**Hand-over after customer visit: dispensing pump set**

The customer builds laboratory analysers and rents them to clinics. The machines work every day, travel between sites by van and are serviced on the spot. They need a set of three two-axis dispensing pump modules. Each module has two stepper-driven piston pumps and its own controller.

What they need:
- 400 sets a year.
- At least 900 µL a stroke, settable to 1 µL or finer, with a full fill and dispense in 3 s.
- Aqueous reagents and no solvents, delivered against 4 bar.
- A blocked tube must be noticed, and nothing on the pump may burst.
- If power fails, the piston stays put and the outlet is shut.
- Any leak must show itself before it reaches a motor.
- 500,000 strokes between yearly services. A technician with hand tools should change a pump in 15 minutes.
- Transport shocks of 3 g in any direction.

What it fits:
- The analyser's wall is already drilled. Each module hangs from one end on four M4 screws, put in from behind the wall, on a pattern 22 mm wide and 36 mm high. Modules sit 47.5 mm apart.
- A module may reach 330 mm out from the wall and be 230 mm high with its plugs in, not counting cable loops.
- The set may weigh 5.5 kg.
- Tubes come from above, with 1/4-28 UNF flat-bottom fittings.
- Supply is 24 V, 90 W for the set. The analyser talks CAN over 8-way patch cables, chained from module to module.

This is a mid-priced product. They pay for reliability, not for looks.

On our side, we are a small precision engineering shop. The budget covers one dedicated part-forming tool, and two people do all the assembly.

# The design

## What 900 µL against 4 bar asks for

A 10 mm piston moving 12.7 mm displaces 78.5 mm² × 12.7 = 997 µL. At 4 bar the liquid pushes back with 0.4 × 78.5 = 31 N. I allow 14 N for drag in two seals, so the working thrust is 45 N. On filling, the worst pull is a full vacuum plus drag: 8 + 14 = 22 N, taken as 23 N.

A blocked tube is the real strength case, because the motor then pushes until it stalls.

## Short fat piston, screw inside the motor

| Choice | Option | Result at the brief's limits |
|---|---|---|
| Stroke | 60 mm, thin plunger | Less force, but the 47 mm of extra travel counts at least twice, in screw room and in barrel. The 152 mm pump becomes at least 246 mm, over the 230 mm height |
| | **12.7 mm, 10 mm piston** | Fits; needs a fine thread |
| Drive | Motor beside pump, with belt | Takes 42 of the 54 mm between the motors, where the wiring has to run; adds belt, pulleys and a separate thrust bearing |
| | Nuts in front of the motor | Pump grows by the 30 mm that nuts and spring take |
| | **Nuts inside a hollow rotor** | Shortest; the motor's own bearings take the thrust |

The motor is a bought 42.3 mm square hybrid stepper, 40 mm long, with a hollow shaft. It leaves about 5 mm between neighbours at the 47.5 mm pitch.

## Thread, torque and a piston that stays put

A 1/4-20 Acme screw has a lead of 1.27 mm. One of the motor's 200 steps is 6.35 µm, or 0.50 µL. Twice the lead would give 1.0 µL, with no margin.

The slope of the thread is 1.27 / (π × 5.7) = 0.071. With dry friction of 0.12 the thread locks itself, and at 0.08 it still does, narrowly. No brake is needed.

| Torque on one rotor | N mm |
|---|---|
| Working thrust, 45 N × 0.56 | 25 |
| Spring preload in the two nuts (estimate) | 21 |
| Bearings (estimate) | 2 |
| Needed | 48 |
| Available at 2,000 steps/s and 0.6 A (estimate) | 94 |

That leaves (94 − 23) / 0.56 = 127 N at the piston, and I rate it at 120 N. The rear 6802 bearing takes this thrust. A wave washer holds the rotor on it with 60 N, more than filling can pull.

Play would become volume error. A spring of 1.1 mm wire, compressed from 15.4 to 10 mm, pushes the two nuts apart with 30 N. It pulls the screw toward the motor, the same way as the liquid pressure, and exceeds the 23 N of filling. Two set screws draw the drive nut's head on to its seat in the rotor.

Two rollers in slots of the housing stop the screw turning. The slots are 6.05 mm wide for 6 mm rollers, and their ends are hard stops 0.3 mm beyond the stroke.

## A blocked tube

A 200-line encoder gives 800 counts a turn, four to a step, so a lagging rotor shows at once and the controller ends the move. It can't tell where the piston is at switch-on, so a flag and an optical switch mark home.

A blocked inlet adds only 8 N, so the rotor doesn't lag. Noticing it takes a pressure sensor, which isn't in the model yet.

If the move isn't ended, a stall gives about 16 bar, or 22 bar with a slippery thread. At 22 bar:
- Screw, drive nut and rear bearing carry 2.2 × 78.5 + 14 = 187 N, on top of their preloads.
- The head is pushed off over its 14 mm seal bore with 2.2 × 154 = 339 N. Four M3 screws at 0.15 N m hold about 1,000 N.
- Mean stress in the head beside that bore is 2.2 × 14 / (30 − 14) = 1.9 MPa, and in its thinnest wall 2.2 × 1.6 / (2 × 1.0) = 1.8 MPa. PPSU yields near 70 MPa.
- The valve works at 6 bar, so it is bought with a 25 bar proof pressure.

## Wet end above the motor

The ports face up, so air leaves the chamber at its tip, but leaks run down toward the motor. The ceramic piston therefore passes two lip seals with a lantern ring between them, which leads weepage to a drain in the housing. A second drain opens at the motor's face, where the rotor's nose covers the shaft hole like a roof.

The piston is guided by a bush and the seals only. Its crowned end floats 0.3 mm each way on the screw's end, held there by an O-ring under a screwed cap, so little of the screw's runout reaches the seals.

A face-mounted three-way valve shuts the outlet at rest. Each port has a pressed-in PTFE seat as its floor, because a tap can't cut full thread down to a solid one.

## Hanging three modules from one end

Each module's bracket is one blank of 2.5 mm aluminium: plate, end flange, two tabs for the wiring and a cradle for the controller. At 3 g sideways, 1.5 kg at about 105 mm from the wall gives 44 × 105 = 4,600 N mm. The flange's bend is 60 mm long: 4,600 / (60 × 2.5² / 6) = 74 MPa. The centre of mass also lies about 75 mm off the bend's middle, and that twist of 3,300 N mm adds 3 × 3,300 / (60 × 2.5²) = 26 MPa of shear. Together they make 87 MPa, against a yield of about 190 MPa. The same bracket in steel would add about 0.7 kg a module and take the set past 5.5 kg.

Each pump has a steel bracket with two keyholes. Heads up, the pump hangs on their closed ends. Loosen two screws, slide the pump 7 mm, and it comes off.

## Pieces and how they are made

The one tool goes to the pump housing. It has the most shape, and 2,400 are needed a year. Most of the rest is cut from bar, block or sheet.

| Piece | Material | Process |
|---|---|---|
| Bracket; case tray and lid | Aluminium 5052-H32, 2.5 and 1 mm | Laser, bend; bracket powder coated |
| Pump bracket | Steel S235, 3 mm | Laser, bend, zinc |
| Pump housing | Aluminium A380 | Die cast with draft; ends, slots, window and drains milled; painted |
| Port head | PPSU | Milled in three holdings |
| Drive and backlash nuts | Acetal, PTFE filled | Turned, hexagon milled |
| Lead screw | Stainless 303 | Turned; thread PTFE coated |
| Coupling | Stainless 303 | Turned, square milled |
| Piston cap | Aluminium 6061-T6 | Turned, knurled |
| Lantern ring, port seats | PPSU, PTFE | Turned |
| Home flag | Stainless 304 | Laser, bend |
| Nut spring | Stainless 304 | Coiled |
| Controller board | FR4, four layers | Placed and soldered |

Bought: motors, encoder kits, pistons with ferrules, seals, bushes, valves, switches, connectors and fasteners.

## Wiring

Fourteen wires run from the controller to an in-line connector beside each pump, with the same numbering at both ends. Short leads go on to motor, encoder, switch and valve, so a pump unplugs in one place. Snap-in saddles hold the longer harness; on one module two are still drawn loose. Two network jacks a module make the chain.

## Assembly and service

1. Join screw, coupling, piston and cap. Run on the nuts and spring.
2. Push the nuts into the rotor and turn in the set screws.
3. Fit housing and pump bracket, then rollers, flag and switch.
4. Fit the head with its valve, then the encoder.
5. Hang both pumps, slide in the controller and clamp it, then plug in the harness.

With the head off, the first seal is free, and the lantern ring and second seal slide off over the piston's end.

## Check against the brief

| Target | Verdict |
|---|---|
| 900 µL; 1 µL steps | Met: 997 µL; 0.50 µL |
| Cycle in 3 s | To be tested: 2.0 s at full speed, 1.0 s left for ramps and valve |
| 4 bar | Met by working: 45 N needed, 120 N rated |
| Aqueous reagents | Met by material: PPSU, PTFE, UHMW-PE, FKM, zirconia, stainless 316 |
| Blockage noticed, no burst | Missed for a blocked inlet, which needs the sensor. The rest to be tested at 22 bar; the stall pressure itself must be measured too |
| Power failure | Met by working: outlet shut at rest and chamber open to the inlet, so 14 N of seal drag hold the piston even if the thread doesn't |
| Leak shows first | To be tested, once a drip collar is added: drips from drains, fittings and valve can run down the housing on to the motor |
| 500,000 strokes; 15-minute change | To be tested, the change once access to the pump screws is settled |
| 3 g | Strength not shown: a shock can double 87 MPa to 174, and the flange's nut holes aren't counted. Work out both, and lengthen the bend if they ask for it; sway of the free end to be tested |
| 330 × 230 mm | Met: 297 × 203 mm with plugs |
| 47.5 mm pitch, M4 pattern | Pattern met: 22 × 36 mm. Pitch not shown: 47 mm over the sheet leaves 0.5 mm for paint and bending, so that width needs a tolerance; nuts and saddle tips stand into free gaps beside the next module |
| 5.5 kg | Met by estimate: 4.6 kg |
| 24 V, 90 W | To be tested: six motors at 4.8 W, six valves at 1.5 W and three boards at 2.5 W make about 45 W plus driver losses. Each module is limited to 1.25 A, which makes 90 W for the set; 1.3 A would make 94 W |
| Ports, CAN | Met: 1/4-28 flat-bottom ports face up; two 8-way jacks a module |
| 400 sets, one tool | Tool met: one die. Machine hours for 400 sets to be worked out |
| Two assemblers | To be tested: about 3,200 h a year leave 2.7 h a module |
| Mid price | Not costed |

Weak spots:
- There is no relief valve or pressure sensor. The customer's tubes see the stall pressure too. A burst tube sprays reagent, so the installation sheet, which the customer gets before release, calls for outlet tubes and fittings rated for at least 25 bar. That is the valve's proof pressure, and the margin is there because the 22 bar rests on a guessed friction. The customer has yet to confirm such tubes. If the measured stall is above 25 bar, the motor current must come down or a relief valve go in.
- The head is milled from PPSU, which costs more than acrylic and shows bubbles less clearly. Acrylic cracks under alcohol, wipes can't be kept off it in a clinic, and a cracked head can burst. The head's thinnest wall, between a side passage and a screw hole, is 1.0 mm.
- The pump screws face the neighbouring module, so a module may have to come off the wall before its pump does. This leaves the 15 minutes open: either the customer can reach behind the wall on site, which I must ask, or the screws must be moved.
- A drive nut that has been taken out must be renewed, since the set screws form their own thread in it.
- The plate has two holes at its free end for a steady. I recommend one if sway proves large.

design.py (build123d, millimetres) builds the pieces and their assembly, and ends with product, the parts list, where each made piece names the folder of its shop programs. Part 1 of 3:

FILE: design.py
"""Three two-axis dispensing pump modules: six stepper-driven piston pumps on three brackets, each with its controller."""

import math

from build123d import *


# The set
MODULE_PITCH = 47.5
PUMP_SPAN = 96.5  # axis A to axis B
MOTOR_Z = 145  # floor to the motors' rear faces
M2, M3, M4 = 2, 3, 4
CLEAR = {M2: 2.4, M3: 3.4, M4: 4.5}
TAP_DRILL = {M2: 1.6, M3: 2.5, M4: 3.3}
PITCH = {M2: 0.4, M3: 0.5, M4: 0.7}
CLINCH_HOLE = {M3: 4.2, M4: 5.4}
DRILL_POINT = 140

# Bracket, measured from axis A and the floor
SHEET = 2.5
BEND = 2.5  # inside radius
PLATE_X = 22  # inner face
TOP = 175
EDGE_R = 3
FLANGE_Y, FLANGE_LEFT, FLANGE_TOP, FLANGE_STEP = -22, -22.5, 150, 105
FLANGE_BEND_TOP = 60
SILL_A, SILL_B = 82, 102.5  # top edges beside the two motors
TAB_Y = (27, 63)
NEAR_Y, FAR_Y, LIP_X, CRADLE_Z = 167, 270, -5, 105  # inner faces and lower edge of the cradle
NEAR_LIP_END, FAR_LIP_END = 191, 244
STRAP_Y = (165.5, 175.5)
FAR_TAB_END = 261.5
CLIP_TAB_END, CLIP_TAB_Z, WINDOW_X = 151, 160, 2
SADDLE_HOLE = 4.8
SADDLES = [(157, 167.5), (58, 169), (46, 155), (46, 128)]  # y, z
SPARE_HOLE = (34, 130)
JACK_SCREWS = [(183, 168), (250.5, 169)]  # y, z; finger tight and thread-locked, they press the controller against the plate
PEG_SCREWS = [(183, 114), (250.5, 120)]  # y, z; their tips enter the lid and carry the plugs' forces
CLAMPS, JACK_SCREW_L, PEG_SCREW_L, PEG_HOLE = JACK_SCREWS + PEG_SCREWS, 6, 8, 4.2
HOST_NUTS = [(x, z) for x in (-12, 10) for z in (12, 48)]  # x, z; M4 clinch nuts in the end flange carry the module, with screws from outside
HOST_PLATE_HOLES = [(255, 15), (255, 45)]  # y, z; for a steady, if the analyser has one

# Motor, bought whole: NEMA 17, M3 on a 31 mm square, pilot 22 x 2
FRAME, CORNER, BOLT_SQUARE = 42.3, 3, 31
CAP_EDGE, CORNER_PAD, CORNER_STEP = 0.4, 18.3, 0.2
PILOT_D, PILOT_H, PILOT_PLAY = 22, 2, 0.04
REAR_CAP, STACK, FRONT_CAP, MOTOR_SCREW_L = 11, 17, 12, 30
CAP_DRAFT, CORE_DRAFT, CAST_FILLET = 1.5, 3, 0.8
COIL_ROOM, COIL_ROOM_DEPTH = 38.4, 7.5  # octagon across flats
BOSS_D, BOSS_STEP, SPIGOT_H = 26.8, 0.5, 1
STATOR_BORE, STATOR_CORNER, YOKE, POLE_W, SHOE_D, SLOT_GAP = 26, 4.5, 35.4, 4, 28.6, 2
FORMER, FORMER_H, COIL_W, COIL_H = (34.2, 36.6), 5.5, 9.4, 4.5
LEAD_NOTCH, LEAD_NOSE_Y = (9, 3.5), 21
AIR_GAP, ROTOR_TEETH, TOOTH_H, CUP_H, MAGNET_D, MAGNET_H = 0.05, 50, 0.7, 6.3, 23, 1.2  # the cups stay clear of the caps' spigots with the wave washer flat
BEARING_BORE, BEARING_D, BEARING_H, SHOULDER_D = 15, 24, 5, 21  # 6802; the rear one takes the pressure's thrust
WAVE_H, SHIM_H = 0.6, 0.2  # 60 N hold the rotor on the rear bearing, against 23 N at most in filling
REAR_RELIEF, SHAFT_HOLE, FRONT_HOLE, FRONT_THREAD = 3, 11.4, 16, 7
HEAD_BORE_D, HEAD_BORE_H = 6.2, 2.6
SHAFT_D, SHAFT_TOP, CENTRE_D, CENTRE_H, CENTRE_SINK = 9.96, 28.5, 2.5, 4, 0.5
SHAFT_FRONT, NOSE_D, NOSE_H = 7, 19.5, 4.5  # the rotor's nose roofs the front cap's hole, as a slinger
COLLAR_D, NECK_D, HOLLOW_D, HEXAGON, HEXAGON_H = 17, 10.8, 7, 11, 31.5  # the hollow rotor holds both nuts
LEAD_IN, SLIP = 0.3, 0.04

# Encoder, a bought kit, from the motor's rear face; its base is centred on the shaft with the kit's tool
ENCODER_R, ENCODER_END, ENCODER_CORNER, ENCODER_H = 15.1, 29, 5, 16.5
BASE_H, EAR_X, EAR_W, EAR_END, EAR_R = 2.5, 17.5, 12, 21, 3
COVER_HOLE, COVER_SCREW, SINK_D, SINK_H, COVER_SCREW_HOLE = 11.4, (11, 22.7), 5.6, 0.4, 2.9
COVER_WALL, MOULD_DRAFT, POST_D, POST_TOP, POST_HOLE, LIP_H = 1.5, 1, 4.8, 7, 2.1, 1
KEY_HOLE = 1.6  # for the hub screw's key
PLUG_W, PLUG_Z, PLUG_Y, PIN_PITCH = 13, (7.5, 14.5), (25.5, 33.5), 2.54
READER_Y, READER_TOP, READER_EAR_TOP, PIN_Z = (8.5, 25), 12.5, 10, 10.5
DISC_D, DISC_T, DISC_Z, HUB_D, HUB_H, HUB_BORE, HUB_SPIGOT, HUB_SPIGOT_H = 25.4, 0.2, 7, 16, 6, 10, 12, 1

# Screw drive: 1/4-20 Acme, PTFE coated, in two acetal nuts; 6.35 um and 0.5 uL a full step
SCREW_D, LEAD, SCREW_ROOT, SCREW_L, SHANK_L, RUN_OUT, RELIEF_H = 6.35, 1.27, 5.1, 45.5, 7.4, 1.2, 2.2  # M4 shank
DRIVER_SLOT = (1.5, 1.2)  # in the screw's tip
STROKE, OVERTRAVEL = 12.7, 0.3
NUT_H, NUT_HEAD_D, NUT_HEAD_H, SECOND_NUT_H, HEXAGON_PLAY = 12, 14, 4, 8, 0.1
NUT_PILOT_H, NUT_DRAW = 1.8, 0.1  # the set screws' pilots lie a little toward the nut's face, so that the screws draw its head on to the seat
# The spring pulls the screw toward the motor with 30 N, so that pressure only seats it harder in the drive nut; filling pulls the other way with 23 N at most
SPRING_D, SPRING_WIRE, SPRING_COILS, SPRING_L, SPRING_FREE = 9.4, 1.1, 4, 10, 15.4

# Coupling, from its top face. The piston's crown rocks and floats on the screw's end, and a rubber ring holds it there with about 45 N
COUPLING_D, COUPLING_SQUARE, SQUARE_H, COUPLING_GAP, SOCKET_DROP, SOCKET_D = 18, 16, 6.5, 0.7, 7.2, 13.6
CAP_THREAD, CAP_PITCH, CAP_PILOT, CAP_SOCKET, CAP_LIP = 16, 0.5, 1.5, 4, 1.4  # M16 x 0.5
PISTON_D, PISTON_L, FLOAT, GLUE = 10, 36, 0.3, 0.05
FERRULE_H, FERRULE_FLOOR, CROWN_R, RING_CORD, RING_GAP = 4.2, 1.2, 40, 1.5, 1.2
PIN_D, PIN_L, PIN_THREAD, PIN_DROP, ROLLER_D, ROLLER_L, SLOT_PLAY = 4, 5.2, 3, 3.3, 6, 5, 0.05
CROSS_THREAD, CROSS_DRILL = 3.8, 4.6
HOME_LEAD = 1  # the flag breaks the beam this far before home, and the rest is counted in steps
FLAG_T, FLAG_H, FLAG_X, FLAG_END = 0.8, 6, (-3.5, 3.6), 18

# Pump housing, from the motor's front face
HOUSING_L, HOUSING_FLANGE, HOUSING_FLOOR, HOUSING_DRAFT = 46.5, 3.5, 10.5, 1
TUBE_D, TUBE_BORE, RIB_D, HEAD_SQUARE = 25, (21, 19.5), 6, 19
BUSH_D, BUSH_BORE, BUSH_L, BUSH_ROOM, BUSH_LIP = 12, 10.05, 4, 4.1, 10.8  # shut in between a lip and the second seal
GLAND_D, GLAND_H, GLAND_PLAY = 18, 1.5, 0.06
LANTERN_D, LANTERN_BORE, LANTERN_L, LANTERN_GROOVE, WEEP_HOLE = 15.5, 10.4, 4, (13.5, 2), 1.5  # between the two seals
DRAIN_W = 3  # one drain leads from the lantern ring, one from the motor's face, both away from the home switch
SWITCH_Y, SWITCH_SCREW_RISE, SWITCH_PAD, WINDOW_W, WINDOW_R = 11.5, 4.5, (-3.5, 8.5), 11, 2
HEAD_THREAD, HEAD_DRILL, SWITCH_THREAD, SWITCH_DRILL = 7, 9, 4.2, 5

# Port head, from its top face; both ports 1/4-28 UNF with flat bottoms, in its free end, 25.5 inside the bracket's edge
HEAD_W, HEAD_L, HEAD_EDGE, HEAD_SCREW_L, WASHER_T = 30, 33, 1.5, 40, 0.5
SEAL_D, SEAL_L, SEAL_ROOM, SEAL_GRIP = 14, 3, 3.2, 0.06
CHAMBER_D, CHAMBER_L, PASSAGE_D, PASSAGE_DROP, PASSAGE_X = 10.5, 19.5, 1.6, 22, 6
PASSAGE_PAST = 1
PORT_D, PORT_PITCH, PORT_DRILL, PORT_DEPTH, PRESS = 6.35, 0.907, 5.5, 6.35, 0.08
PORT_HOLE, PORT_THREAD = 9, 7.6  # a tap can't reach a floor, so a pressed-in seat is the floor and full thread runs down to it
VALVE_SCREW, VALVE_BASE, VALVE_L, INSERT_D, INSERT_L, INSERT_HOLE = 6.5, 6, 26, 3, 4, 5.5
VALVE_SEAT, ROCKER_Y, ROCKER_TILT, ROCKER_PIN, ROCKER_PIN_L = 2.5, 4.2, 6, 1, 5

# Pump bracket, from the pump's axis and the underside of the housing flange
HANGER_T, HANGER_EAR, HANGER_Y, HANGER_LEG_Y, HANGER_ARM_X, HANGER_DROP = 3, 4.2, (14, 22.5), (25, 47), 6, 62
# The keyholes open toward the motor: heads up, the pump hangs on their closed ends
KEYHOLE_Y, KEYHOLE_DROPS, KEYHOLE_W, KEYHOLE_D, KEYHOLE_SLIDE = 36, (24, 54), 4.2, 8.5, 7

# Controller
CASE_T, CASE_X, CASE_Y = 1, -2, (170, 267)
CASE_H, TRAY_PLAY = 72.8, 0.3
TRAY_FOOT_Y, TRAY_FOOT_X, LID_SCREWS = (233, 263), 3, [(10, 240), (10, 256)]
BOARD, BOARD_T, STANDOFF_H, BOARD_HOLES = (92, 66), 1.6, 5, (83, 29)
BOARD_STEP = (-13, -31)  # clears the lid's nuts
J2_Y, LAMP_Y, JACK_Y, J5_Y = 188.5, 209.2, 233.1, 255.2
PUMP_SOCKET_Y = (187, 215)
LAMP_BLOCK, LAMP_PITCH = (14.6, 12.4, 16), (5.08, 2.54)
JACK, JACK_PITCH = (32.2, 13, 15.75), 15.75  # two 8P8C modular jacks
MOUTH_GAP, WINDOW_PLAY, PLUG_PLAY, LATCH_NOTCH = 0.6, 0.2, 0.6, 4.6
CONTACT, SOCKET_H, SOCKET_L, PLUG_L, INLINE_L = 3, 7.4, 9.9, 7.5, 16.9  # 3 mm two-row latched connectors
JACK_AXIS, JACK_MOUTH, JACK_FINGER, BOOT_TOP = 5.6, (11.9, 6.9), (4.5, 5), 27
PEG_SPAN, PEG_BACK, JACK_PEG_SPAN, JACK_PEG_BACK, SHIELD_LEG_SPAN, SHIELD_LEG_BACK = 13.7, 4.6, 28.45, 5.46, 32, 8.9  # the sockets' own

# Harness
WIRE_D, PIGTAIL_D, NETWORK_D = 1.8, 1.3, 5.2
HARNESS_D, POWER_BUNDLE_D = 8.7, 5.4
LABEL_R, LABEL_TURN = 30, 42  # a label bends with its cable
SADDLE_SIDE, SADDLE_BAR, SADDLE_W, SADDLE_FOOT = 16, 2, 4.6, 0.6
INLINE_AT, LOOSE_INLINE_AT = (-16, 53, -14), (-21, 63, -13)
HARNESS_TWIST = {"A": 180, "B": 0}  # harness A comes to its connector from the other side
# The way that each lead takes, in the in-line connector as in J1 and J6
SWITCH_WAYS = (1, 2, 3)  # 5 V, ground, output
MOTOR_WAYS = (12, 11, 9, 10)  # A1, A2, B1, B2
ENCODER_WAYS = (8, 4, 5, 7, 6)  # its pins 1 to 5: ground, index, A, 5 V, B
VALVE_WAYS = (13, 14)  # 24 V, switched side

# Heights along a pump's axis, from the motor's rear face
Z_STATOR = -REAR_CAP - STACK
Z_FRONT = Z_STATOR - FRONT_CAP
Z_BEARINGS = (-REAR_CAP, Z_STATOR - BEARING_H)
Z_SHIM = Z_BEARINGS[1] - WAVE_H - SHIM_H
Z_MAGNET = Z_STATOR + (STACK - MAGNET_H) / 2
Z_SHAFT = Z_FRONT - SHAFT_FRONT
Z_SPRING = (Z_SHAFT + NUT_H, Z_SHAFT + NUT_H + SPRING_L)
Z_COUPLING = Z_SHAFT - COUPLING_GAP - OVERTRAVEL - STROKE  # its top face, at home
Z_PIN = Z_COUPLING - PIN_DROP
Z_CROWN = Z_COUPLING - SHANK_L
Z_PISTON = Z_CROWN - FERRULE_FLOOR
Z_BEAM = Z_PIN - FLAG_H / 2 + HOME_LEAD
Z_HANGER = Z_FRONT - HOUSING_FLANGE
Z_HEAD = Z_FRONT - HOUSING_L
Z_GLAND = Z_HEAD - GLAND_H
Z_SEALS = (Z_GLAND, Z_GLAND + LANTERN_L + SEAL_ROOM)
Z_VALVE = Z_HEAD - PASSAGE_DROP
Z_PORTS = Z_HEAD - HEAD_L
Z_HUB_SCREW = DISC_Z + DISC_T + HUB_H / 2
TRAVEL = (-OVERTRAVEL, STROKE + OVERTRAVEL)
FILL, DISPENSE = 0, 2 * ROCKER_TILT  # the valve, at rest and switched

# Sizes that follow from these
OUTER_X = PLATE_X + SHEET
CASE_TOP = TOP + BEND
CASE_W, CASE_L = PLATE_X - CASE_X, CASE_Y[1] - CASE_Y[0]
CASE_MID = (sum(CASE_Y) / 2, CASE_TOP - CASE_H / 2)
BOARD_FACE_X = PLATE_X - STANDOFF_H - BOARD_T
MOUTH = CASE_H / 2 - CASE_T - MOUTH_GAP  # middle of the board to the sockets' mouths
SWITCH_X = FLAG_X[1] + FLAG_T / 2
FLAG_SEAT = COUPLING_SQUARE / 2
COUPLING_H = SHANK_L + FERRULE_H + RING_GAP
GLAND_DEPTH = GLAND_H + 0.1
DRAIN_H = (LANTERN_L + LANTERN_GROOVE[1]) / 2
NOSE_BORES = [(LANTERN_D, LANTERN_L), (SEAL_D, LANTERN_L + SEAL_ROOM), (BUSH_D, LANTERN_L + SEAL_ROOM + BUSH_ROOM)]  # in the housing: diameter, depth from the gland's end
GUIDE_SLOT = (TRAVEL[1] - TRAVEL[0] + ROLLER_D, ROLLER_D + SLOT_PLAY)
FLAG_WINDOW = (Z_PIN - FLAG_H / 2 + TRAVEL[0] - WINDOW_R - Z_FRONT, Z_PIN + FLAG_H / 2 + TRAVEL[1] + WINDOW_R - Z_FRONT)
PUMP_BOLTS = [(j * PUMP_SPAN + KEYHOLE_Y, MOTOR_Z + Z_HANGER - drop) for j in (0, 1) for drop in KEYHOLE_DROPS]
UP = (Align.CENTER, Align.CENTER, Align.MIN)
DOWN = (Align.CENTER, Align.CENTER, Align.MAX)


def corners(side, other=None):
    return [(i * side / 2, j * (other or side) / 2) for j in (-1, 1) for i in (-1, 1)]


def slope(degrees):
    return math.tan(math.radians(degrees))


def point_depth(d):
    return d / 2 / slope(DRILL_POINT / 2)


def outline(plane, *points):
    with BuildSketch(plane) as sketch:
        with BuildLine():
            Polyline(*points, close=True)
        make_face()
    return sketch.sketch


def half_section(*points):
    """A section in (radius, z), to be revolved about Z."""
    return outline(Plane.XZ, *points)


def rounded(plane, *points):
    """An outline whose corners (u, v, radius) are rounded."""
    with BuildSketch(plane) as sketch:
        add(outline(Plane.XY, *[p[:2] for p in points]))
        for u, v, radius in (p for p in points if len(p) == 3):
            fillet(sketch.vertices().sort_by_distance((u, v))[0], radius)
    return sketch.sketch


def bent(plane, thickness, radius, *points):
    """The section of a bent strip, along its middle line."""
    with BuildSketch(plane) as sketch:
        with BuildLine():
            FilletPolyline(*points, radius=radius + thickness / 2)
        trace(line_width=thickness)
    return sketch.sketch


def cut_square(z, side, corner):
    with BuildSketch(Plane.XY.offset(z)) as sketch:
        Rectangle(side, side)
        chamfer(sketch.vertices(), corner)
    return sketch.sketch


def octagon(z, across):
    with BuildSketch(Plane.XY.offset(z)) as sketch:
        RegularPolygon(across / 2, 8, major_radius=False, rotation=22.5)
    return sketch.sketch


def hexagon(z, across):
    with BuildSketch(Plane.XY.offset(z)) as sketch:
        RegularPolygon(across / 2, 6, major_radius=False)
    return sketch.sketch


def block(x, y, z):
    """A box between two values on each axis."""
    return Solid.make_box(x[1] - x[0], y[1] - y[0], z[1] - z[0], Plane((x[0], y[0], z[0])))


def tapped_hole(d, thread, drill_d, depth):
    """A blind tapped hole that runs down from z = 0."""
    with BuildPart() as hole:
        revolve(half_section((0, 0), (d / 2, 0), (d / 2, -thread), (drill_d / 2, -thread), (drill_d / 2, -depth), (0, -depth - point_depth(drill_d))), Axis.Z)
    return hole.part


def facing(at, way):
    return Plane(origin=at, z_dir=way).location


def ring(bore, outside, height):
    with BuildPart() as part:
        Cylinder(outside / 2, height, align=UP)
        Cylinder(bore / 2, height, align=UP, mode=Mode.SUBTRACT)
    return part.part


def make_bracket():
    """One blank: the plate, its end flange, the clip tabs and the controller's cradle."""
    mid_x, mid_lip, reach = PLATE_X + SHEET / 2, LIP_X - SHEET / 2, SHEET + BEND
    first, near, far = FLANGE_Y + BEND, NEAR_Y + BEND, FAR_Y - BEND
    right, left, roof = PLATE_X - BEND, LIP_X + BEND, CASE_TOP + SHEET / 2
    with BuildPart() as bracket:
        extrude(rounded(Plane.YZ.offset(PLATE_X), (first, 0), (far, 0), (far, TOP), (CLIP_TAB_END, TOP, EDGE_R), (CLIP_TAB_END, CLIP_TAB_Z, EDGE_R),
                        (near, CLIP_TAB_Z), (near, SILL_B), (TAB_Y[1], SILL_B, EDGE_R), (TAB_Y[1], TOP, EDGE_R), (TAB_Y[0], TOP, EDGE_R),
                        (TAB_Y[0], SILL_A, EDGE_R), (first, SILL_A, EDGE_R)), SHEET, dir=(1, 0, 0))
        # end flange
        extrude(bent(Plane.XY, SHEET, BEND, (mid_x, first + 1), (mid_x, FLANGE_Y - SHEET / 2), (right - 1, FLANGE_Y - SHEET / 2)), FLANGE_BEND_TOP, dir=(0, 0, 1))
        extrude(rounded(Plane.XZ.offset(-FLANGE_Y), (FLANGE_LEFT, 0, EDGE_R), (right, 0), (right, FLANGE_STEP), (OUTER_X, FLANGE_STEP),
                        (OUTER_X, FLANGE_TOP, EDGE_R), (FLANGE_LEFT, FLANGE_TOP, EDGE_R)), SHEET, dir=(0, -1, 0))
        # cradle walls and lips; the clip tab is lanced out of the near wall
        for wall, root, end in ((NEAR_Y - SHEET / 2, near + 1, NEAR_LIP_END), (FAR_Y + SHEET / 2, far - 1, FAR_LIP_END)):
            extrude(bent(Plane.XY.offset(CRADLE_Z), SHEET, BEND, (mid_x, root), (mid_x, wall), (mid_lip, wall), (mid_lip, end)), TOP - CRADLE_Z, dir=(0, 0, 1))
        add(block((WINDOW_X, OUTER_X), (NEAR_Y - SHEET, near), (CLIP_TAB_Z - SHEET, TOP)), mode=Mode.SUBTRACT)
        add(block((PLATE_X, OUTER_X), (NEAR_Y - reach, near), (CLIP_TAB_Z, TOP)))
        # strap and far tab, which stop the controller
        extrude(bent(Plane.XZ.offset(-near), SHEET, BEND, (mid_lip, TOP - 1), (mid_lip, roof), (left + 1, roof)), STRAP_Y[1] - near, dir=(0, 1, 0))
        extrude(rounded(Plane.XY.offset(CASE_TOP), (left, near), (left + SHEET, STRAP_Y[0]), (OUTER_X, STRAP_Y[0], SHEET), (OUTER_X, STRAP_Y[1], SHEET), (left, STRAP_Y[1])), SHEET, dir=(0, 0, 1))
        extrude(bent(Plane.YZ.offset(left), SHEET, BEND, (FAR_Y + SHEET / 2, TOP - 1), (FAR_Y + SHEET / 2, roof), (FAR_TAB_END, roof)), right - left, dir=(1, 0, 0))
        for spots, d in ((SADDLES + [SPARE_HOLE], SADDLE_HOLE), (PUMP_BOLTS, CLINCH_HOLE[M4]), (HOST_PLATE_HOLES, CLEAR[M4])):
            with BuildSketch(Plane.YZ.offset(PLATE_X)):
                with Locations(*spots):
                    Circle(d / 2)
            extrude(amount=SHEET, mode=Mode.SUBTRACT)
        with BuildSketch(Plane.YZ.offset(LIP_X)):
            with Locations(*CLAMPS):
                Circle(CLINCH_HOLE[M3] / 2)
        extrude(amount=-SHEET, mode=Mode.SUBTRACT)
        with BuildSketch(Plane.XZ.offset(-FLANGE_Y)):
            with Locations(*HOST_NUTS):
                Circle(CLINCH_HOLE[M4] / 2)
        extrude(amount=SHEET, mode=Mode.SUBTRACT)
    return bracket.part


def cap_body(rim, way, height):
    """A motor cap with its room for the coils: its rim lies at z = rim, its face height further along way."""
    root = BOSS_D / 2 + (COIL_ROOM_DEPTH - BOSS_STEP) * slope(CORE_DRAFT)
    tip = BOSS_D / 2 - (BOSS_STEP + SPIGOT_H) * slope(CORE_DRAFT)
    floor, end = rim + way * COIL_ROOM_DEPTH, rim - way * SPIGOT_H
    with BuildPart() as cap:
        loft([cut_square(rim, FRAME, CORNER), cut_square(rim + way * height, FRAME - 2 * height * slope(CAP_DRAFT), CORNER - 0.15)])
        loft([octagon(rim, COIL_ROOM), octagon(floor, COIL_ROOM - 2 * COIL_ROOM_DEPTH * slope(CORE_DRAFT))], mode=Mode.SUBTRACT)
        revolve(half_section((0, floor), (root, floor), (tip, end), (0, end)), Axis.Z)
        fillet(cap.edges().filter_by_position(Axis.Z, floor - 0.01, floor + 0.01), CAST_FILLET)
    return cap.part


def spigot_cut(rim, way):
    """What is turned off a cap's boss to fit the stator's bore."""
    r, end = (STATOR_BORE - PILOT_PLAY) / 2, rim - way * SPIGOT_H
    return half_section((r, rim + way * BOSS_STEP), (r + 1, rim + way * BOSS_STEP), (r + 1, end), (r - LEAD_IN, end), (r, end + way * LEAD_IN))


def lead_notch():
    w, h = LEAD_NOTCH[0] / 2, LEAD_NOTCH[1]
    flare = h * slope(CORE_DRAFT)
    return outline(Plane.XZ.offset(-COIL_ROOM / 2 + 2), (-w, h - REAR_CAP), (w, h - REAR_CAP), (w + flare, -REAR_CAP), (-w - flare, -REAR_CAP))


def make_rear_cap():
    seat, end, r = Z_BEARINGS[0] + BEARING_H, -REAR_CAP - SPIGOT_H, BEARING_D / 2
    with BuildPart() as cap:
        add(cap_body(-REAR_CAP, 1, REAR_CAP))
        chamfer(cap.edges().group_by(Axis.Z)[-1], CAP_EDGE)
        with BuildSketch():
            with PolarLocations(CORNER_PAD + FRAME / 4, 4, 45):
                Rectangle(FRAME / 2, FRAME)
        extrude(amount=-CORNER_STEP, mode=Mode.SUBTRACT)
        revolve(spigot_cut(-REAR_CAP, 1), Axis.Z, mode=Mode.SUBTRACT)
        revolve(half_section((0, 0), (SHAFT_HOLE / 2, 0), (SHAFT_HOLE / 2, -REAR_RELIEF), (SHOULDER_D / 2, -REAR_RELIEF), (SHOULDER_D / 2, seat), (r, seat),
                             (r, end + LEAD_IN), (r + LEAD_IN, end), (0, end)), Axis.Z, mode=Mode.SUBTRACT)
        extrude(lead_notch(), 5, dir=(0, 1, 0), mode=Mode.SUBTRACT)
        with Locations(*corners(BOLT_SQUARE)):
            CounterBoreHole(CLEAR[M3] / 2, HEAD_BORE_D / 2, HEAD_BORE_H, REAR_CAP)
        with Locations((-EAR_X, 0), (EAR_X, 0)):
            Hole(M2 / 2, REAR_CAP - COIL_ROOM_DEPTH + CAST_FILLET)
    return cap.part


def make_front_cap():
    seat, end, r, pilot = Z_SHIM - Z_FRONT, FRONT_CAP + SPIGOT_H, BEARING_D / 2, (PILOT_D - PILOT_PLAY) / 2
    with BuildPart() as cap:
        add(cap_body(FRONT_CAP, -1, FRONT_CAP))
        revolve(spigot_cut(FRONT_CAP, -1), Axis.Z, mode=Mode.SUBTRACT)
        revolve(half_section((0, 0), (pilot, 0), (pilot, LEAD_IN - PILOT_H), (pilot - LEAD_IN, -PILOT_H), (0, -PILOT_H)), Axis.Z)
        revolve(half_section((0, -PILOT_H), (FRONT_HOLE / 2, -PILOT_H), (FRONT_HOLE / 2, seat), (r, seat), (r, end - LEAD_IN), (r + LEAD_IN, end), (0, end)), Axis.Z, mode=Mode.SUBTRACT)
        with Locations(*corners(BOLT_SQUARE)):
            Cylinder(M3 / 2, FRONT_CAP, align=UP, mode=Mode.SUBTRACT)
    return cap.part


def make_stator():
    """Eight poles of six teeth each; a stack of insulated 0.5 laminations, drawn in one piece"""
    with BuildPart() as stator:
        with BuildSketch():
            add(cut_square(0, FRAME, STATOR_CORNER))
            add(octagon(0, YOKE), mode=Mode.SUBTRACT)
            with PolarLocations(YOKE / 4, 8):
                Rectangle(YOKE / 2 + 1, POLE_W)
            Circle(SHOE_D / 2)
            Circle(STATOR_BORE / 2, mode=Mode.SUBTRACT)
            with PolarLocations(STATOR_BORE / 2, 8, 22.5):
                Rectangle(4, SLOT_GAP, mode=Mode.SUBTRACT)
            for tooth in range(-2, 3):
                with PolarLocations(STATOR_BORE / 2, 8, tooth * 360 / ROTOR_TEETH):
                    Rectangle(1.2, 0.8, mode=Mode.SUBTRACT)
            with Locations(*corners(BOLT_SQUARE)):
                Circle(CLEAR[M3] / 2, mode=Mode.SUBTRACT)
        extrude(amount=STACK)
    return stator.part


def make_coil_former():
    with BuildPart() as former:
        extrude(octagon(-FORMER_H, FORMER[1]), STACK + 2 * FORMER_H)
        extrude(octagon(0, FORMER[1] + 1), STACK, mode=Mode.SUBTRACT)
        extrude(octagon(0, YOKE), STACK)
        add(block((-4, 4), (FORMER[0] / 2, LEAD_NOSE_Y), (STACK, STACK + 3)))
        extrude(octagon(-FORMER_H, FORMER[0]), STACK + 2 * FORMER_H, mode=Mode.SUBTRACT)
        with PolarLocations(YOKE / 2, 8):
            Box(4, POLE_W, STACK, align=UP, mode=Mode.SUBTRACT)
    return former.part


def make_coils():
    """Eight coils and the links between them."""
    inner = SHOE_D / 2 + 0.2
    with BuildPart() as coil:
        with BuildSketch(Plane.YZ.offset(inner)):
            with Locations((0, STACK / 2)):
                RectangleRounded(COIL_W, STACK + 2 * COIL_H, 3.5)
                Rectangle(POLE_W, STACK, mode=Mode.SUBTRACT)
        extrude(amount=FORMER[0] / 2 - inner)
    with BuildPart() as coils:
        with PolarLocations(0, 8):
            add(coil.part)
        with Locations((0, 0, STACK + 1)):
            add(ring(31.4, 32.6, 0.6))
    return coils.part


def make_rotor_cup():
    """The second cup is turned by a quarter, which is twelve teeth and a half."""
    tip, step = STATOR_BORE / 2 - AIR_GAP, 2 * math.pi / ROTOR_TEETH
    root = tip - TOOTH_H
    teeth = [(r * math.cos((k + part) * step), r * math.sin((k + part) * step)) for k in range(ROTOR_TEETH) for r, part in ((tip, -0.2), (tip, 0.2), (root, 0.5))]
    with BuildPart() as cup:
        extrude(outline(Plane.XY, *teeth), CUP_H, dir=(0, 0, 1))
        Cylinder(COLLAR_D / 2, CUP_H, align=UP, mode=Mode.SUBTRACT)
    return cup.part


def make_rotor_magnet():
    return ring(COLLAR_D + 0.2, MAGNET_D, MAGNET_H)


def make_rotor_shaft():
    """z = 0 at its nose, which the motor's maker presses on after the front bearing; drawn in one piece"""
    r, nose, journal, socket, length = SHAFT_D / 2, NOSE_D / 2, BEARING_BORE / 2, NUT_HEAD_D / 2, SHAFT_TOP - Z_SHAFT
    low, high, shoulder = Z_STATOR - Z_SHAFT, -REAR_CAP - Z_SHAFT, DISC_Z + DISC_T - HUB_SPIGOT_H - Z_SHAFT
    centre = CENTRE_D / 2
    with BuildPart() as shaft:
        revolve(half_section((0, point_depth(HOLLOW_D) - Z_SHAFT), (HOLLOW_D / 2, -Z_SHAFT), (HOLLOW_D / 2, NUT_HEAD_H), (socket, NUT_HEAD_H), (socket, LEAD_IN), (socket + LEAD_IN, 0),
                             (nose, 0), (nose, NOSE_H), (journal, NOSE_H), (journal, low), (COLLAR_D / 2, low), (COLLAR_D / 2, high), (journal, high), (journal, high + BEARING_H + 1),
                             (NECK_D / 2, high + BEARING_H + 1), (NECK_D / 2, shoulder), (r, shoulder), (r, length - LEAD_IN), (r - LEAD_IN, length), (centre + CENTRE_SINK, length),
                             (centre, length - 2 * CENTRE_SINK), (centre, length - CENTRE_H), (0, length - CENTRE_H - point_depth(CENTRE_D))), Axis.Z)
        extrude(hexagon(0, HEXAGON), HEXAGON_H, mode=Mode.SUBTRACT)
        with Locations((0, 0, NUT_HEAD_H)):
            Cone(HEXAGON / 2 + 2 * LEAD_IN, HEXAGON / 2 - LEAD_IN, 3 * LEAD_IN, align=UP, mode=Mode.SUBTRACT)
        with Locations(facing((0, 0, NUT_HEAD_H / 2), (1, 0, 0))):
            Cylinder(M2 / 2, NOSE_D + 1, mode=Mode.SUBTRACT)
    return shaft.part


def make_bearing_inner():
    return ring(BEARING_BORE, 17.9, BEARING_H)


def make_bearing_outer():
    with BuildPart() as outer:
        add(ring(18.4, BEARING_D, BEARING_H))
        chamfer(outer.edges().filter_by(GeomType.CIRCLE).sort_by(SortBy.RADIUS)[-2:], 0.3)
    return outer.part


def make_wave_washer():
    """A plain ring of its fitted height; it has three waves and stands 1.15 high when free"""
    return ring(SHOULDER_D - 1, BEARING_D - 0.2, WAVE_H)


def make_shim():
    return ring(SHOULDER_D - 1, BEARING_D - 0.2, SHIM_H)


def encoder_outline(z, inset=0):
    r, end = ENCODER_R - inset, ENCODER_END - inset
    with BuildSketch(Plane.XY.offset(z)) as sketch:
        with BuildLine():
            FilletPolyline((r, 0), (r, end), (-r, end), (-r, 0), radius=ENCODER_CORNER - inset)
            ThreePointArc((-r, 0), (0, -r), (r, 0))
        make_face()
    return sketch.sketch


def cover_screws(z):
    return [(side * COVER_SCREW[0], COVER_SCREW[1], z) for side in (-1, 1)]


def make_encoder_base():
    rise, lip = (POST_TOP - BASE_H) * slope(MOULD_DRAFT), ENCODER_R - COVER_WALL - 0.15
    with BuildPart() as base:
        extrude(encoder_outline(0), BASE_H, dir=(0, 0, 1))
        with BuildSketch():
            RectangleRounded(2 * EAR_END, EAR_W, EAR_R)
        extrude(amount=BASE_H)
        revolve(outline(Plane.XZ, (-lip, BASE_H), (1.2 - lip, BASE_H), (1.2 - lip, BASE_H + LIP_H), (LEAD_IN - lip, BASE_H + LIP_H), (-lip, BASE_H + LIP_H - LEAD_IN)), Axis.Z, 180)
        with Locations(*cover_screws(BASE_H)):
            Cone(POST_D / 2, POST_D / 2 - rise, POST_TOP - BASE_H, align=UP)
        with Locations(*cover_screws(0)):
            Cylinder(POST_HOLE / 2, POST_TOP, align=UP, mode=Mode.SUBTRACT)
        with Locations((0, 0, BASE_H)):
            Hole(COVER_HOLE / 2, BASE_H)
        with Locations((-EAR_X, 0, BASE_H), (EAR_X, 0, BASE_H)):
            Hole(CLEAR[M2] / 2, BASE_H)
    return base.part


def cover_skin(inset=0):
    """The cover's drafted outside, or with inset its room, from z = 0 at its rim."""
    height = ENCODER_H - BASE_H - inset
    with BuildPart() as skin:
        loft([encoder_outline(0, inset), encoder_outline(height, inset + height * slope(MOULD_DRAFT))], ruled=True)
    return skin.part


def plug_window():
    w, top = PLUG_W / 2 + 0.3, ENCODER_H - BASE_H - COVER_WALL
    return outline(Plane.XZ.offset(COVER_WALL + 1 - ENCODER_END), (-w - 0.6, 0), (w + 0.6, 0), (w, top), (-w, top))


def make_encoder_cover():
    height, foot = ENCODER_H - BASE_H, READER_EAR_TOP - BASE_H
    r, hole = POST_D / 2 + 0.3, COVER_SCREW_HOLE / 2
    cone = SINK_H + SINK_D / 2 - hole
    with BuildPart() as cover:
        add(cover_skin())
        add(cover_skin(COVER_WALL), mode=Mode.SUBTRACT)
        fillet(cover.faces().filter_by(Plane.XY).sort_by(Axis.Z)[1].edges(), 0.5)
        with Locations(facing((0, 0, Z_HUB_SCREW - BASE_H), (0, -1, 0))):
            Cylinder(KEY_HOLE / 2, ENCODER_R, align=UP, mode=Mode.SUBTRACT)
        with Locations(*cover_screws(foot)):
            Cone(r, r + 0.4, height - foot - 0.5, align=UP)
        with Locations(*cover_screws(height)):
            Cylinder(SINK_D / 2, SINK_H, align=DOWN, mode=Mode.SUBTRACT)
        with Locations(*cover_screws(height - cone)):
            Cone(hole, SINK_D / 2, cone - SINK_H, align=UP, mode=Mode.SUBTRACT)
            Cone(hole - 0.05, hole, height - cone - foot, align=DOWN, mode=Mode.SUBTRACT)
        with Locations((0, 0, height)):
            Hole(COVER_HOLE / 2, COVER_WALL)
        extrude(plug_window(), COVER_WALL + 2, dir=(0, 1, 0), mode=Mode.SUBTRACT)
    return cover.part


def make_code_hub():
    """It stands on the shaft's shoulder, which sets the disc's height."""
    r, spigot = HUB_D / 2, HUB_SPIGOT / 2
    with BuildPart() as hub:
        revolve(half_section((HUB_BORE / 2, -HUB_SPIGOT_H), (spigot - 0.2, -HUB_SPIGOT_H), (spigot, 0.2 - HUB_SPIGOT_H), (spigot, 0), (r, 0), (r, HUB_H - LEAD_IN),
                             (r - LEAD_IN, HUB_H), (HUB_BORE / 2, HUB_H)), Axis.Z)
        with Locations(facing((0, 0, HUB_H / 2), (0, -1, 0))):
            Cylinder(M2 / 2, HUB_D, align=UP, mode=Mode.SUBTRACT)
    return hub.part


def make_code_disc():
    return ring(HUB_SPIGOT + GLUE, DISC_D, DISC_T)


def make_reader():
    """Transmissive two-channel module, with five pins at 2.54."""
    with BuildPart() as reader:
        add(block((-7.5, 7.5), READER_Y, (BASE_H, READER_TOP)))
        add(block((-13.2, 13.2), (COVER_SCREW[1] - 2.6, READER_Y[1]), (POST_TOP, READER_EAR_TOP)))
        add(block((-8, 8), (0, DISC_D / 2 + 0.8), (DISC_Z - 0.8, DISC_Z + DISC_T + 0.8)), mode=Mode.SUBTRACT)
        with Locations(*cover_screws(READER_EAR_TOP)):
            Hole(1.35, READER_EAR_TOP - POST_TOP)
        with Locations(*[(k * PIN_PITCH, READER_Y[1], PIN_Z) for k in range(-2, 3)]):
            Box(0.64, 6, 0.64, align=(Align.CENTER, Align.MIN, Align.CENTER))
    return reader.part


def make_encoder_plug():
    with BuildPart() as plug:
        add(block((-PLUG_W / 2, PLUG_W / 2), PLUG_Y, PLUG_Z))
        add(block((-3.2, 3.2), (ENCODER_END + 0.6, PLUG_Y[1] - 0.5), (PLUG_Z[1], PLUG_Z[1] + 1.2)))
        add(block((-2.4, 2.4), (ENCODER_END + 1.4, PLUG_Y[1]), (PLUG_Z[1] + 0.4, PLUG_Z[1] + 1.2)), mode=Mode.SUBTRACT)
        with Locations(*[(k * PIN_PITCH, PLUG_Y[0], PIN_Z) for k in range(-2, 3)]):
            Box(0.6, 6, 0.6, align=(Align.CENTER, Align.MIN, Align.CENTER), mode=Mode.SUBTRACT)
    return plug.part


def nut_profile(height):
    """The turned blank of a nut's hexagon, as (radius, z) from its chamfered top down."""
    r = (HEXAGON - HEXAGON_PLAY) / 2
    return [(r - LEAD_IN, height), (r + 1.2, height - 1.2 - LEAD_IN)]


def hexagon_nut(height):
    with BuildPart() as nut:
        tip, corner = nut_profile(height)
        revolve(half_section((SCREW_D / 2, 0), (corner[0], 0), corner, tip, (SCREW_D / 2, height)), Axis.Z)
        extrude(hexagon(0, HEXAGON - HEXAGON_PLAY), height, mode=Mode.INTERSECT)
    return nut.part


def make_drive_nut():
    """Its head seats in the rotor's nose, where two set screws form their own thread in it and leave it no end play; its hexagon takes the torque."""
    with BuildPart() as nut:
        add(hexagon_nut(NUT_H))
        add(ring(SCREW_D, NUT_HEAD_D - SLIP, NUT_HEAD_H))
        with Locations(*[facing((side * (NUT_HEAD_D / 2 - NUT_PILOT_H), 0, NUT_HEAD_H / 2 - NUT_DRAW), (side, 0, 0)) for side in (-1, 1)]):
            Cylinder(TAP_DRILL[M2] / 2, NUT_PILOT_H, align=UP, mode=Mode.SUBTRACT)
    return nut.part


def make_backlash_nut():
    """Run on to the screw until the spring has its length and the flats line up with the drive nut's; it then slides in the rotor's hexagon."""
    return hexagon_nut(SECOND_NUT_H)


def make_nut_spring():
    return ring(SPRING_D - 2 * SPRING_WIRE, SPRING_D, SPRING_L)


def screw_profile():
    r, shank = SCREW_D / 2, M4 / 2
    return [(shank - 0.5, -SHANK_L), (shank, 0.5 - SHANK_L), (shank, 0), (r, 0), (r, SCREW_L - 0.9), (r - 0.9, SCREW_L)]


def make_lead_screw():
    with BuildPart() as screw:
        revolve(half_section((0, -SHANK_L), *screw_profile(), (0, SCREW_L)), Axis.Z)
        with Locations((0, 0, SCREW_L)):
            Box(SCREW_D, *DRIVER_SLOT, align=DOWN, mode=Mode.SUBTRACT)
    return screw.part


def skirt_profile():
    """The coupling's pilot and thread for the piston cap, from its rim up."""
    r, pilot = CAP_THREAD / 2, (CAP_THREAD - CAP_PITCH - SLIP) / 2
    return [(pilot - LEAD_IN, -COUPLING_H), (pilot, LEAD_IN - COUPLING_H), (pilot, CAP_PILOT - COUPLING_H), (r, CAP_PILOT + LEAD_IN - COUPLING_H), (r, -SOCKET_DROP), (COUPLING_D / 2, -SOCKET_DROP)]


def on_flat(x, y):
    """The middle of the coupling's flat that looks toward (x, y)."""
    return facing((x * FLAG_SEAT, y * FLAG_SEAT, -PIN_DROP), (x, y, 0))


def make_coupling():
    r, relief, socket = COUPLING_D / 2, CLEAR[M4] / 2, SOCKET_D / 2
    with BuildPart() as coupling:
        revolve(half_section((relief, 0), (relief, -RELIEF_H), (M4 / 2, -RELIEF_H), (M4 / 2, -SOCKET_DROP), (socket, -SOCKET_DROP), (socket, -COUPLING_H),
                             *skirt_profile(), (r, 0)), Axis.Z)
        with BuildSketch():
            Circle(r + 1)
            Rectangle(COUPLING_SQUARE, COUPLING_SQUARE, mode=Mode.SUBTRACT)
        extrude(amount=-SQUARE_H, mode=Mode.SUBTRACT)
        # two guide pins, the flag's screw and the set screw that locks the lead screw
        for place, d in ((on_flat(-1, 0), M3), (on_flat(1, 0), M3), (on_flat(0, 1), M2)):
            with Locations(place):
                add(tapped_hole(d, CROSS_THREAD, TAP_DRILL[d], CROSS_DRILL), mode=Mode.SUBTRACT)
        with Locations(on_flat(0, -1)):
            Cylinder(M2 / 2, FLAG_SEAT, align=DOWN, mode=Mode.SUBTRACT)
    return coupling.part


def make_piston_cap():
    """z = 0 where it seats on the coupling's rim; knurled outside."""
    r, thread, core, hole = COUPLING_D / 2, CAP_THREAD / 2, (CAP_THREAD - CAP_PITCH) / 2, PISTON_D / 2 + FLOAT
    with BuildPart() as cap:
        revolve(half_section((hole, 0), (core, 0), (core, CAP_PILOT / 2), (thread, CAP_PILOT / 2), (thread, CAP_SOCKET), (r, CAP_SOCKET), (r, -CAP_LIP), (hole, -CAP_LIP)), Axis.Z)
    return cap.part


def make_piston():
    with BuildPart() as piston:
        Cylinder(PISTON_D / 2, PISTON_L, align=DOWN)
        chamfer(piston.edges().filter_by(GeomType.CIRCLE), 0.4)
    return piston.part


def make_ferrule():
    """z = 0 at its crown."""
    r, bore = SOCKET_D / 2 - FLOAT, (PISTON_D + GLUE) / 2
    edge = math.sqrt(CROWN_R ** 2 - r ** 2) - CROWN_R
    with BuildPart() as ferrule:
        with BuildSketch(Plane.XZ):
            with BuildLine():
                Polyline((r, edge), (r, -FERRULE_H), (bore, -FERRULE_H), (bore, -FERRULE_FLOOR), (0, -FERRULE_FLOOR), (0, 0))
                TangentArc((0, 0), (r, edge), tangent=(1, 0))
            make_face()
        revolve(axis=Axis.Z)
    return ferrule.part


def make_piston_ring():
    with BuildPart() as o_ring:
        Torus((PISTON_D + RING_CORD) / 2, RING_CORD / 2)
    return o_ring.part


def make_guide_pin():
    """A shoulder screw; z = 0 where its shoulder seats."""
    head, top = ROLLER_D / 2 - 0.1, PIN_L + 2.5
    with BuildPart() as pin:
        revolve(half_section((0, -PIN_THREAD), (M3 / 2 - LEAD_IN, -PIN_THREAD), (M3 / 2, LEAD_IN - PIN_THREAD), (M3 / 2, 0), (PIN_D / 2, 0), (PIN_D / 2, PIN_L), (head, PIN_L),
                             (head, top - LEAD_IN), (head - LEAD_IN, top), (0, top)), Axis.Z)
        add(hex_socket(top, 2, 1.6), mode=Mode.SUBTRACT)
    return pin.part


def make_guide_roller():
    with BuildPart() as roller:
        add(ring(PIN_D + 0.03, ROLLER_D, ROLLER_L))
        chamfer(roller.edges().filter_by(GeomType.CIRCLE).sort_by(SortBy.RADIUS)[-2:], LEAD_IN)
    return roller.part


def make_home_flag():
    """Origin under its screw, on the face that lies on the coupling."""
    with BuildPart() as flag:
        extrude(bent(Plane.XY, FLAG_T, FLAG_T, (FLAG_X[0], FLAG_T / 2), (SWITCH_X, FLAG_T / 2), (SWITCH_X, FLAG_END - FLAG_SEAT)), FLAG_H / 2, both=True)
        with BuildSketch(Plane.XZ):
            Circle(CLEAR[M2] / 2)
        extrude(amount=-FLAG_T, mode=Mode.SUBTRACT)
    return flag.part


def make_home_switch():
    """Origin on its seat, at the height of the beam."""
    with BuildPart() as switch:
        add(block((-12, 12), (0, 2.5), (-2, SWITCH_SCREW_RISE + 3)))
        add(block((SWITCH_X - 5, SWITCH_X + 5), (0, 10.5), (-2, 2)))
        add(block((SWITCH_X - 1.6, SWITCH_X + 1.6), (0, 8), (-2, 8)), mode=Mode.SUBTRACT)
        with BuildSketch(Plane.XZ):
            with Locations((-HEAD_SQUARE / 2, SWITCH_SCREW_RISE), (HEAD_SQUARE / 2, SWITCH_SCREW_RISE)):
                Circle(CLEAR[M2] / 2)
        extrude(amount=-2.5, mode=Mode.SUBTRACT)
    return switch.part


def housing_body(stock=0):
    """The pump housing as cast: flange, tube and four ribs for the head's screws."""
    length = HOUSING_L - HOUSING_FLANGE + stock
    grow, shrink = (HOUSING_L - HOUSING_FLANGE) * slope(HOUSING_DRAFT), stock * slope(HOUSING_DRAFT)
    under, flare = -HOUSING_FLANGE, stock * (TUBE_BORE[0] - TUBE_BORE[1]) / 2 / (HOUSING_L - HOUSING_FLOOR)
    with BuildPart() as body:
        loft([cut_square(stock, FRAME + 2 * stock * slope(CAP_DRAFT), CORNER), cut_square(under, FRAME - 2 * HOUSING_FLANGE * slope(CAP_DRAFT), CORNER - 0.05)])
        with Locations((0, 0, under)):
            Cone(TUBE_D / 2 - shrink, TUBE_D / 2 + grow, length, align=DOWN)
            with Locations(*corners(HEAD_SQUARE)):
                Cone(RIB_D / 2 - shrink, RIB_D / 2 + grow, length, align=DOWN)
        fillet(body.faces().filter_by(Plane.XY).sort_by(Axis.Z)[1].inner_wires()[0].edges(), 0.5)
        with Locations((0, 0, stock)):
            Cone(TUBE_BORE[1] / 2, TUBE_BORE[0] / 2 + flare, HOUSING_L - HOUSING_FLOOR + stock, align=DOWN, mode=Mode.SUBTRACT)
        fillet(body.faces().filter_by(Plane.XY).sort_by(Axis.Z)[1].edges(), CAST_FILLET)
    return body.part

def make_pump_housing():
    gland, end, recess = (GLAND_D - GLAND_PLAY) / 2, -HOUSING_L - GLAND_H, PILOT_H + 0.5
    pin, beam = Z_PIN - Z_FRONT, Z_BEAM - Z_FRONT
    with BuildPart() as housing:
        add(housing_body())
        revolve(half_section((0, -HOUSING_L), (gland, -HOUSING_L), (gland, end + LEAD_IN), (gland - LEAD_IN, end), (0, end)), Axis.Z)
        revolve(half_section((0, 0), (PILOT_D / 2 + LEAD_IN, 0), (PILOT_D / 2, -LEAD_IN), (PILOT_D / 2, -recess), (0, -recess)), Axis.Z, mode=Mode.SUBTRACT)
        with Locations((0, 0, end)):
            Cylinder(BUSH_LIP / 2, HOUSING_FLOOR + GLAND_H, align=UP, mode=Mode.SUBTRACT)
        # seats of the lantern ring, the second seal and the bush
        mouth = 0
        for d, depth in NOSE_BORES:
            with Locations((0, 0, end + mouth)):
                Cylinder(d / 2, depth - mouth, align=UP, mode=Mode.SUBTRACT)
                Cone(d / 2 + LEAD_IN, d / 2, LEAD_IN, align=UP, mode=Mode.SUBTRACT)
            mouth = depth
        # drains
        for z in ((end, end + DRAIN_H), (-recess, 0)):
            add(block((-DRAIN_W / 2, DRAIN_W / 2), (-FRAME, 0), z), mode=Mode.SUBTRACT)
        with Locations(*corners(BOLT_SQUARE)):
            Hole(CLEAR[M3] / 2, HOUSING_FLANGE)
        with Locations(*[facing((x, y, -HOUSING_L), (0, 0, -1)) for x, y in corners(HEAD_SQUARE)]):
            add(tapped_hole(M3, HEAD_THREAD, TAP_DRILL[M3], HEAD_DRILL), mode=Mode.SUBTRACT)
        # guide slots, whose ends are the hard stops
        with BuildSketch(Plane.YZ):
            with Locations((0, pin + sum(TRAVEL) / 2)):
                SlotOverall(*GUIDE_SLOT, rotation=90)
        extrude(amount=TUBE_D, both=True, mode=Mode.SUBTRACT)
        # window for the flag, and the home switch's seat
        with BuildSketch(Plane.XZ):
            with Locations((0, sum(FLAG_WINDOW) / 2)):
                RectangleRounded(WINDOW_W, FLAG_WINDOW[1] - FLAG_WINDOW[0], WINDOW_R)
        extrude(amount=-TUBE_D, mode=Mode.SUBTRACT)
        add(block((-TUBE_D, TUBE_D), (SWITCH_Y, TUBE_D), [beam + z for z in SWITCH_PAD]), mode=Mode.SUBTRACT)
        with Locations(*[facing((side * HEAD_SQUARE / 2, SWITCH_Y, beam + SWITCH_SCREW_RISE), (0, 1, 0)) for side in (-1, 1)]):
            add(tapped_hole(M2, SWITCH_THREAD, TAP_DRILL[M2], SWITCH_DRILL), mode=Mode.SUBTRACT)
    return housing.part


def make_guide_bush():
    return ring(BUSH_BORE, BUSH_D, BUSH_L)


def make_piston_seal():
    """A U-cup with its heel at z = 0; its spring spreads both lips."""
    inner, outer, grip = PISTON_D / 2, SEAL_D / 2, SEAL_GRIP / 2
    lip = [(0.05, 0), (0.05, -SEAL_L / 2), (-grip, 0.8 - SEAL_L), (-grip, 0.4 - SEAL_L), (0.15, -SEAL_L), (0.5, -SEAL_L), (0.5, -SEAL_L / 2)]
    with BuildPart() as seal:
        revolve(half_section(*[(inner + step, z) for step, z in lip], *[(outer - step, z) for step, z in lip[::-1]]), Axis.Z)
    return seal.part


def make_seal_spring():
    with BuildPart() as spring:
        Torus((SEAL_D + PISTON_D) / 4, 0.52)
    return spring.part


def make_lantern_ring():
    """It backs the first seal, and lets what weeps past it out to the housing's drain."""
    r, bore, root, land = (LANTERN_D - SLIP) / 2, LANTERN_BORE / 2, LANTERN_GROOVE[0] / 2, (LANTERN_L - LANTERN_GROOVE[1]) / 2
    with BuildPart() as lantern:
        revolve(half_section((bore, 0), (r, 0), (r, land), (root, land), (root, LANTERN_L - land), (r, LANTERN_L - land), (r, LANTERN_L), (bore, LANTERN_L)), Axis.Z)
        with Locations(facing((0, 0, LANTERN_L / 2), (0, 1, 0))):
            Cylinder(WEEP_HOLE / 2, LANTERN_D, mode=Mode.SUBTRACT)
    return lantern.part


def make_port_seat():
    return ring(PASSAGE_D, PORT_DRILL + PRESS, PORT_HOLE - PORT_DEPTH)


def make_port_head():
    half, gland, seal, floor = HEAD_W / 2, GLAND_D / 2, SEAL_D / 2, -GLAND_H - SEAL_ROOM
    with BuildPart() as port:
        Cylinder(PORT_D / 2, PORT_THREAD, align=DOWN)
        Cylinder(PORT_DRILL / 2, PORT_HOLE, align=DOWN)
        Cylinder(PASSAGE_D / 2, HEAD_L - PASSAGE_DROP + PASSAGE_PAST, align=DOWN)
    with BuildPart() as head:
        extrude(cut_square(0, HEAD_W, HEAD_EDGE), -HEAD_L)
        revolve(half_section((0, 0), (gland + LEAD_IN, 0), (gland, -LEAD_IN), (gland, -GLAND_DEPTH), (seal + LEAD_IN, -GLAND_DEPTH), (seal, -GLAND_DEPTH - LEAD_IN), (seal, floor),
                             (CHAMBER_D / 2, floor), (CHAMBER_D / 2, -CHAMBER_L), (0, -CHAMBER_L - CHAMBER_D / 2 / slope(59))), Axis.Z, mode=Mode.SUBTRACT)
        with Locations(*corners(HEAD_SQUARE)):
            Hole(CLEAR[M3] / 2, HEAD_L)
        # inlet and outlet
        with Locations(*[facing((x, 0, -HEAD_L), (0, 0, -1)) for x in (-PASSAGE_X, PASSAGE_X)]):
            add(port.part, mode=Mode.SUBTRACT)
        # from the valve's face to the inlet, the chamber's tip and the outlet
        with Locations(*[facing((x, half, -PASSAGE_DROP), (0, 1, 0)) for x in (-PASSAGE_X, 0, PASSAGE_X)]):
            Cylinder(PASSAGE_D / 2, half + PASSAGE_PAST, align=DOWN, mode=Mode.SUBTRACT)
        with Locations(*[facing((0, half, side * VALVE_SCREW - PASSAGE_DROP), (0, 1, 0)) for side in (-1, 1)]):
            Cylinder(INSERT_D / 2, INSERT_HOLE, align=DOWN, mode=Mode.SUBTRACT)
    return head.part


def make_valve():
    """Face-mounted three-way valve, with the chamber for its rocker; coil and return spring are left out"""
    with BuildPart() as valve:
        add(block((-PASSAGE_X - 4, PASSAGE_X + 4), (0, VALVE_BASE), (-9, 9)))
        add(block((-PASSAGE_X - 3, PASSAGE_X + 3), (VALVE_BASE, VALVE_L), (-4, 4)))
        add(block((-PASSAGE_X - 2.8, PASSAGE_X + 2.8), (0, 0.8), (-2.8, 2.8)), mode=Mode.SUBTRACT)
        add(block((-PASSAGE_X - 1.8, PASSAGE_X + 1.8), (VALVE_SEAT, VALVE_BASE), (-1.5, 1.5)), mode=Mode.SUBTRACT)
        with Locations((0, ROCKER_Y, 0)):
            Cylinder((ROCKER_PIN + 0.05) / 2, ROCKER_PIN_L + 0.2, mode=Mode.SUBTRACT)
        with BuildSketch(Plane.XZ):
            with GridLocations(PASSAGE_X, 0, 3, 1):
                Circle(PASSAGE_D / 2)
        extrude(amount=-VALVE_SEAT, mode=Mode.SUBTRACT)
        with BuildSketch(Plane.XZ):
            with Locations((0, -VALVE_SCREW), (0, VALVE_SCREW)):
                Circle(CLEAR[M2] / 2)
        extrude(amount=-VALVE_BASE, mode=Mode.SUBTRACT)
    return valve.part


def make_valve_rocker():
    """Level, about its pivot; tilted either way, one of its pads lies flat on the inlet's or the outlet's seat."""
    pad = [tuple(Vector(PASSAGE_X + k * 1.2, VALVE_SEAT - ROCKER_Y).rotate(Axis.Z, ROCKER_TILT))[:2] for k in (-1, 1)]
    half = [(PASSAGE_X - 1.6, -0.7), *pad, (pad[1][0], 0.7)]
    with BuildPart() as rocker:
        extrude(outline(Plane.XY, *half, *[(-x, y) for x, y in half[::-1]]), 1.2, both=True)
        Cylinder(ROCKER_PIN / 2, ROCKER_PIN_L)
    return rocker.part


def make_valve_gasket():
    with BuildPart() as gasket:
        with BuildSketch(Plane.XZ.offset(0.2)):
            Rectangle(2 * PASSAGE_X + 4.4, 4.4)
            with GridLocations(PASSAGE_X, 0, 3, 1):
                Circle(PASSAGE_D / 2 + 0.2, mode=Mode.SUBTRACT)
        extrude(amount=-1)
    return gasket.part


def hanger_plate():
    """The pump bracket's top, up to the start of its bend."""
    bolt, root = BOLT_SQUARE / 2, PLATE_X - 2 * HANGER_T
    side, low, inner = bolt + HANGER_EAR, bolt - HANGER_EAR, bolt - HANGER_EAR + 0.5
    return [(root, HANGER_LEG_Y[1]), (HANGER_ARM_X, HANGER_LEG_Y[1], 3), (HANGER_ARM_X, HANGER_LEG_Y[0] + 6), (HANGER_ARM_X - 6, HANGER_LEG_Y[0]), (-side, HANGER_LEG_Y[0], 3),
            (-side, low, 2), (-inner - 2.5, low), (-inner, HANGER_Y[0]), (inner, HANGER_Y[0]), (inner + 2.5, low), (side, low, 2), (side, HANGER_Y[1] - 2), (root, HANGER_Y[1]), (root, HANGER_LEG_Y[0])]


def make_pump_bracket():
    mid, root = PLATE_X - HANGER_T / 2, PLATE_X - 2 * HANGER_T
    with BuildPart() as hanger:
        extrude(rounded(Plane.XY, *hanger_plate()), HANGER_T, dir=(0, 0, -1))
        extrude(bent(Plane.XZ.offset(-HANGER_LEG_Y[0]), HANGER_T, HANGER_T, (root - 1, -HANGER_T / 2), (mid, -HANGER_T / 2), (mid, -HANGER_DROP)), HANGER_LEG_Y[1] - HANGER_LEG_Y[0], dir=(0, 1, 0))
        fillet(hanger.edges().filter_by(Axis.X).group_by(Axis.Z)[0], EDGE_R)
        with Locations(*corners(BOLT_SQUARE)[2:]):
            Hole(CLEAR[M3] / 2, HANGER_T)
        with BuildSketch(Plane.YZ.offset(PLATE_X)):
            for drop in KEYHOLE_DROPS:
                with Locations((KEYHOLE_Y, KEYHOLE_SLIDE / 2 - drop)):
                    SlotCenterToCenter(KEYHOLE_SLIDE, KEYHOLE_W, rotation=90)
                with Locations((KEYHOLE_Y, KEYHOLE_SLIDE - drop)):
                    Circle(KEYHOLE_D / 2)
        extrude(amount=-HANGER_T, mode=Mode.SUBTRACT)
    return hanger.part


def socket_width(columns):
    return (columns - 1) * CONTACT + 6.65


def notched_window(y, columns):
    """A socket's window with the notch for its plug's latch, as (x, y) in the module."""
    half, right = socket_width(columns) / 2, BOARD_FACE_X + PLUG_PLAY
    left, deep, notch = BOARD_FACE_X - SOCKET_H - 1, BOARD_FACE_X - JACK[1] - WINDOW_PLAY, LATCH_NOTCH / 2
    return [(right, y - half), (right, y + half), (left, y + half), (left, y + notch), (deep, y + notch), (deep, y - notch), (left, y - notch), (left, y - half)]
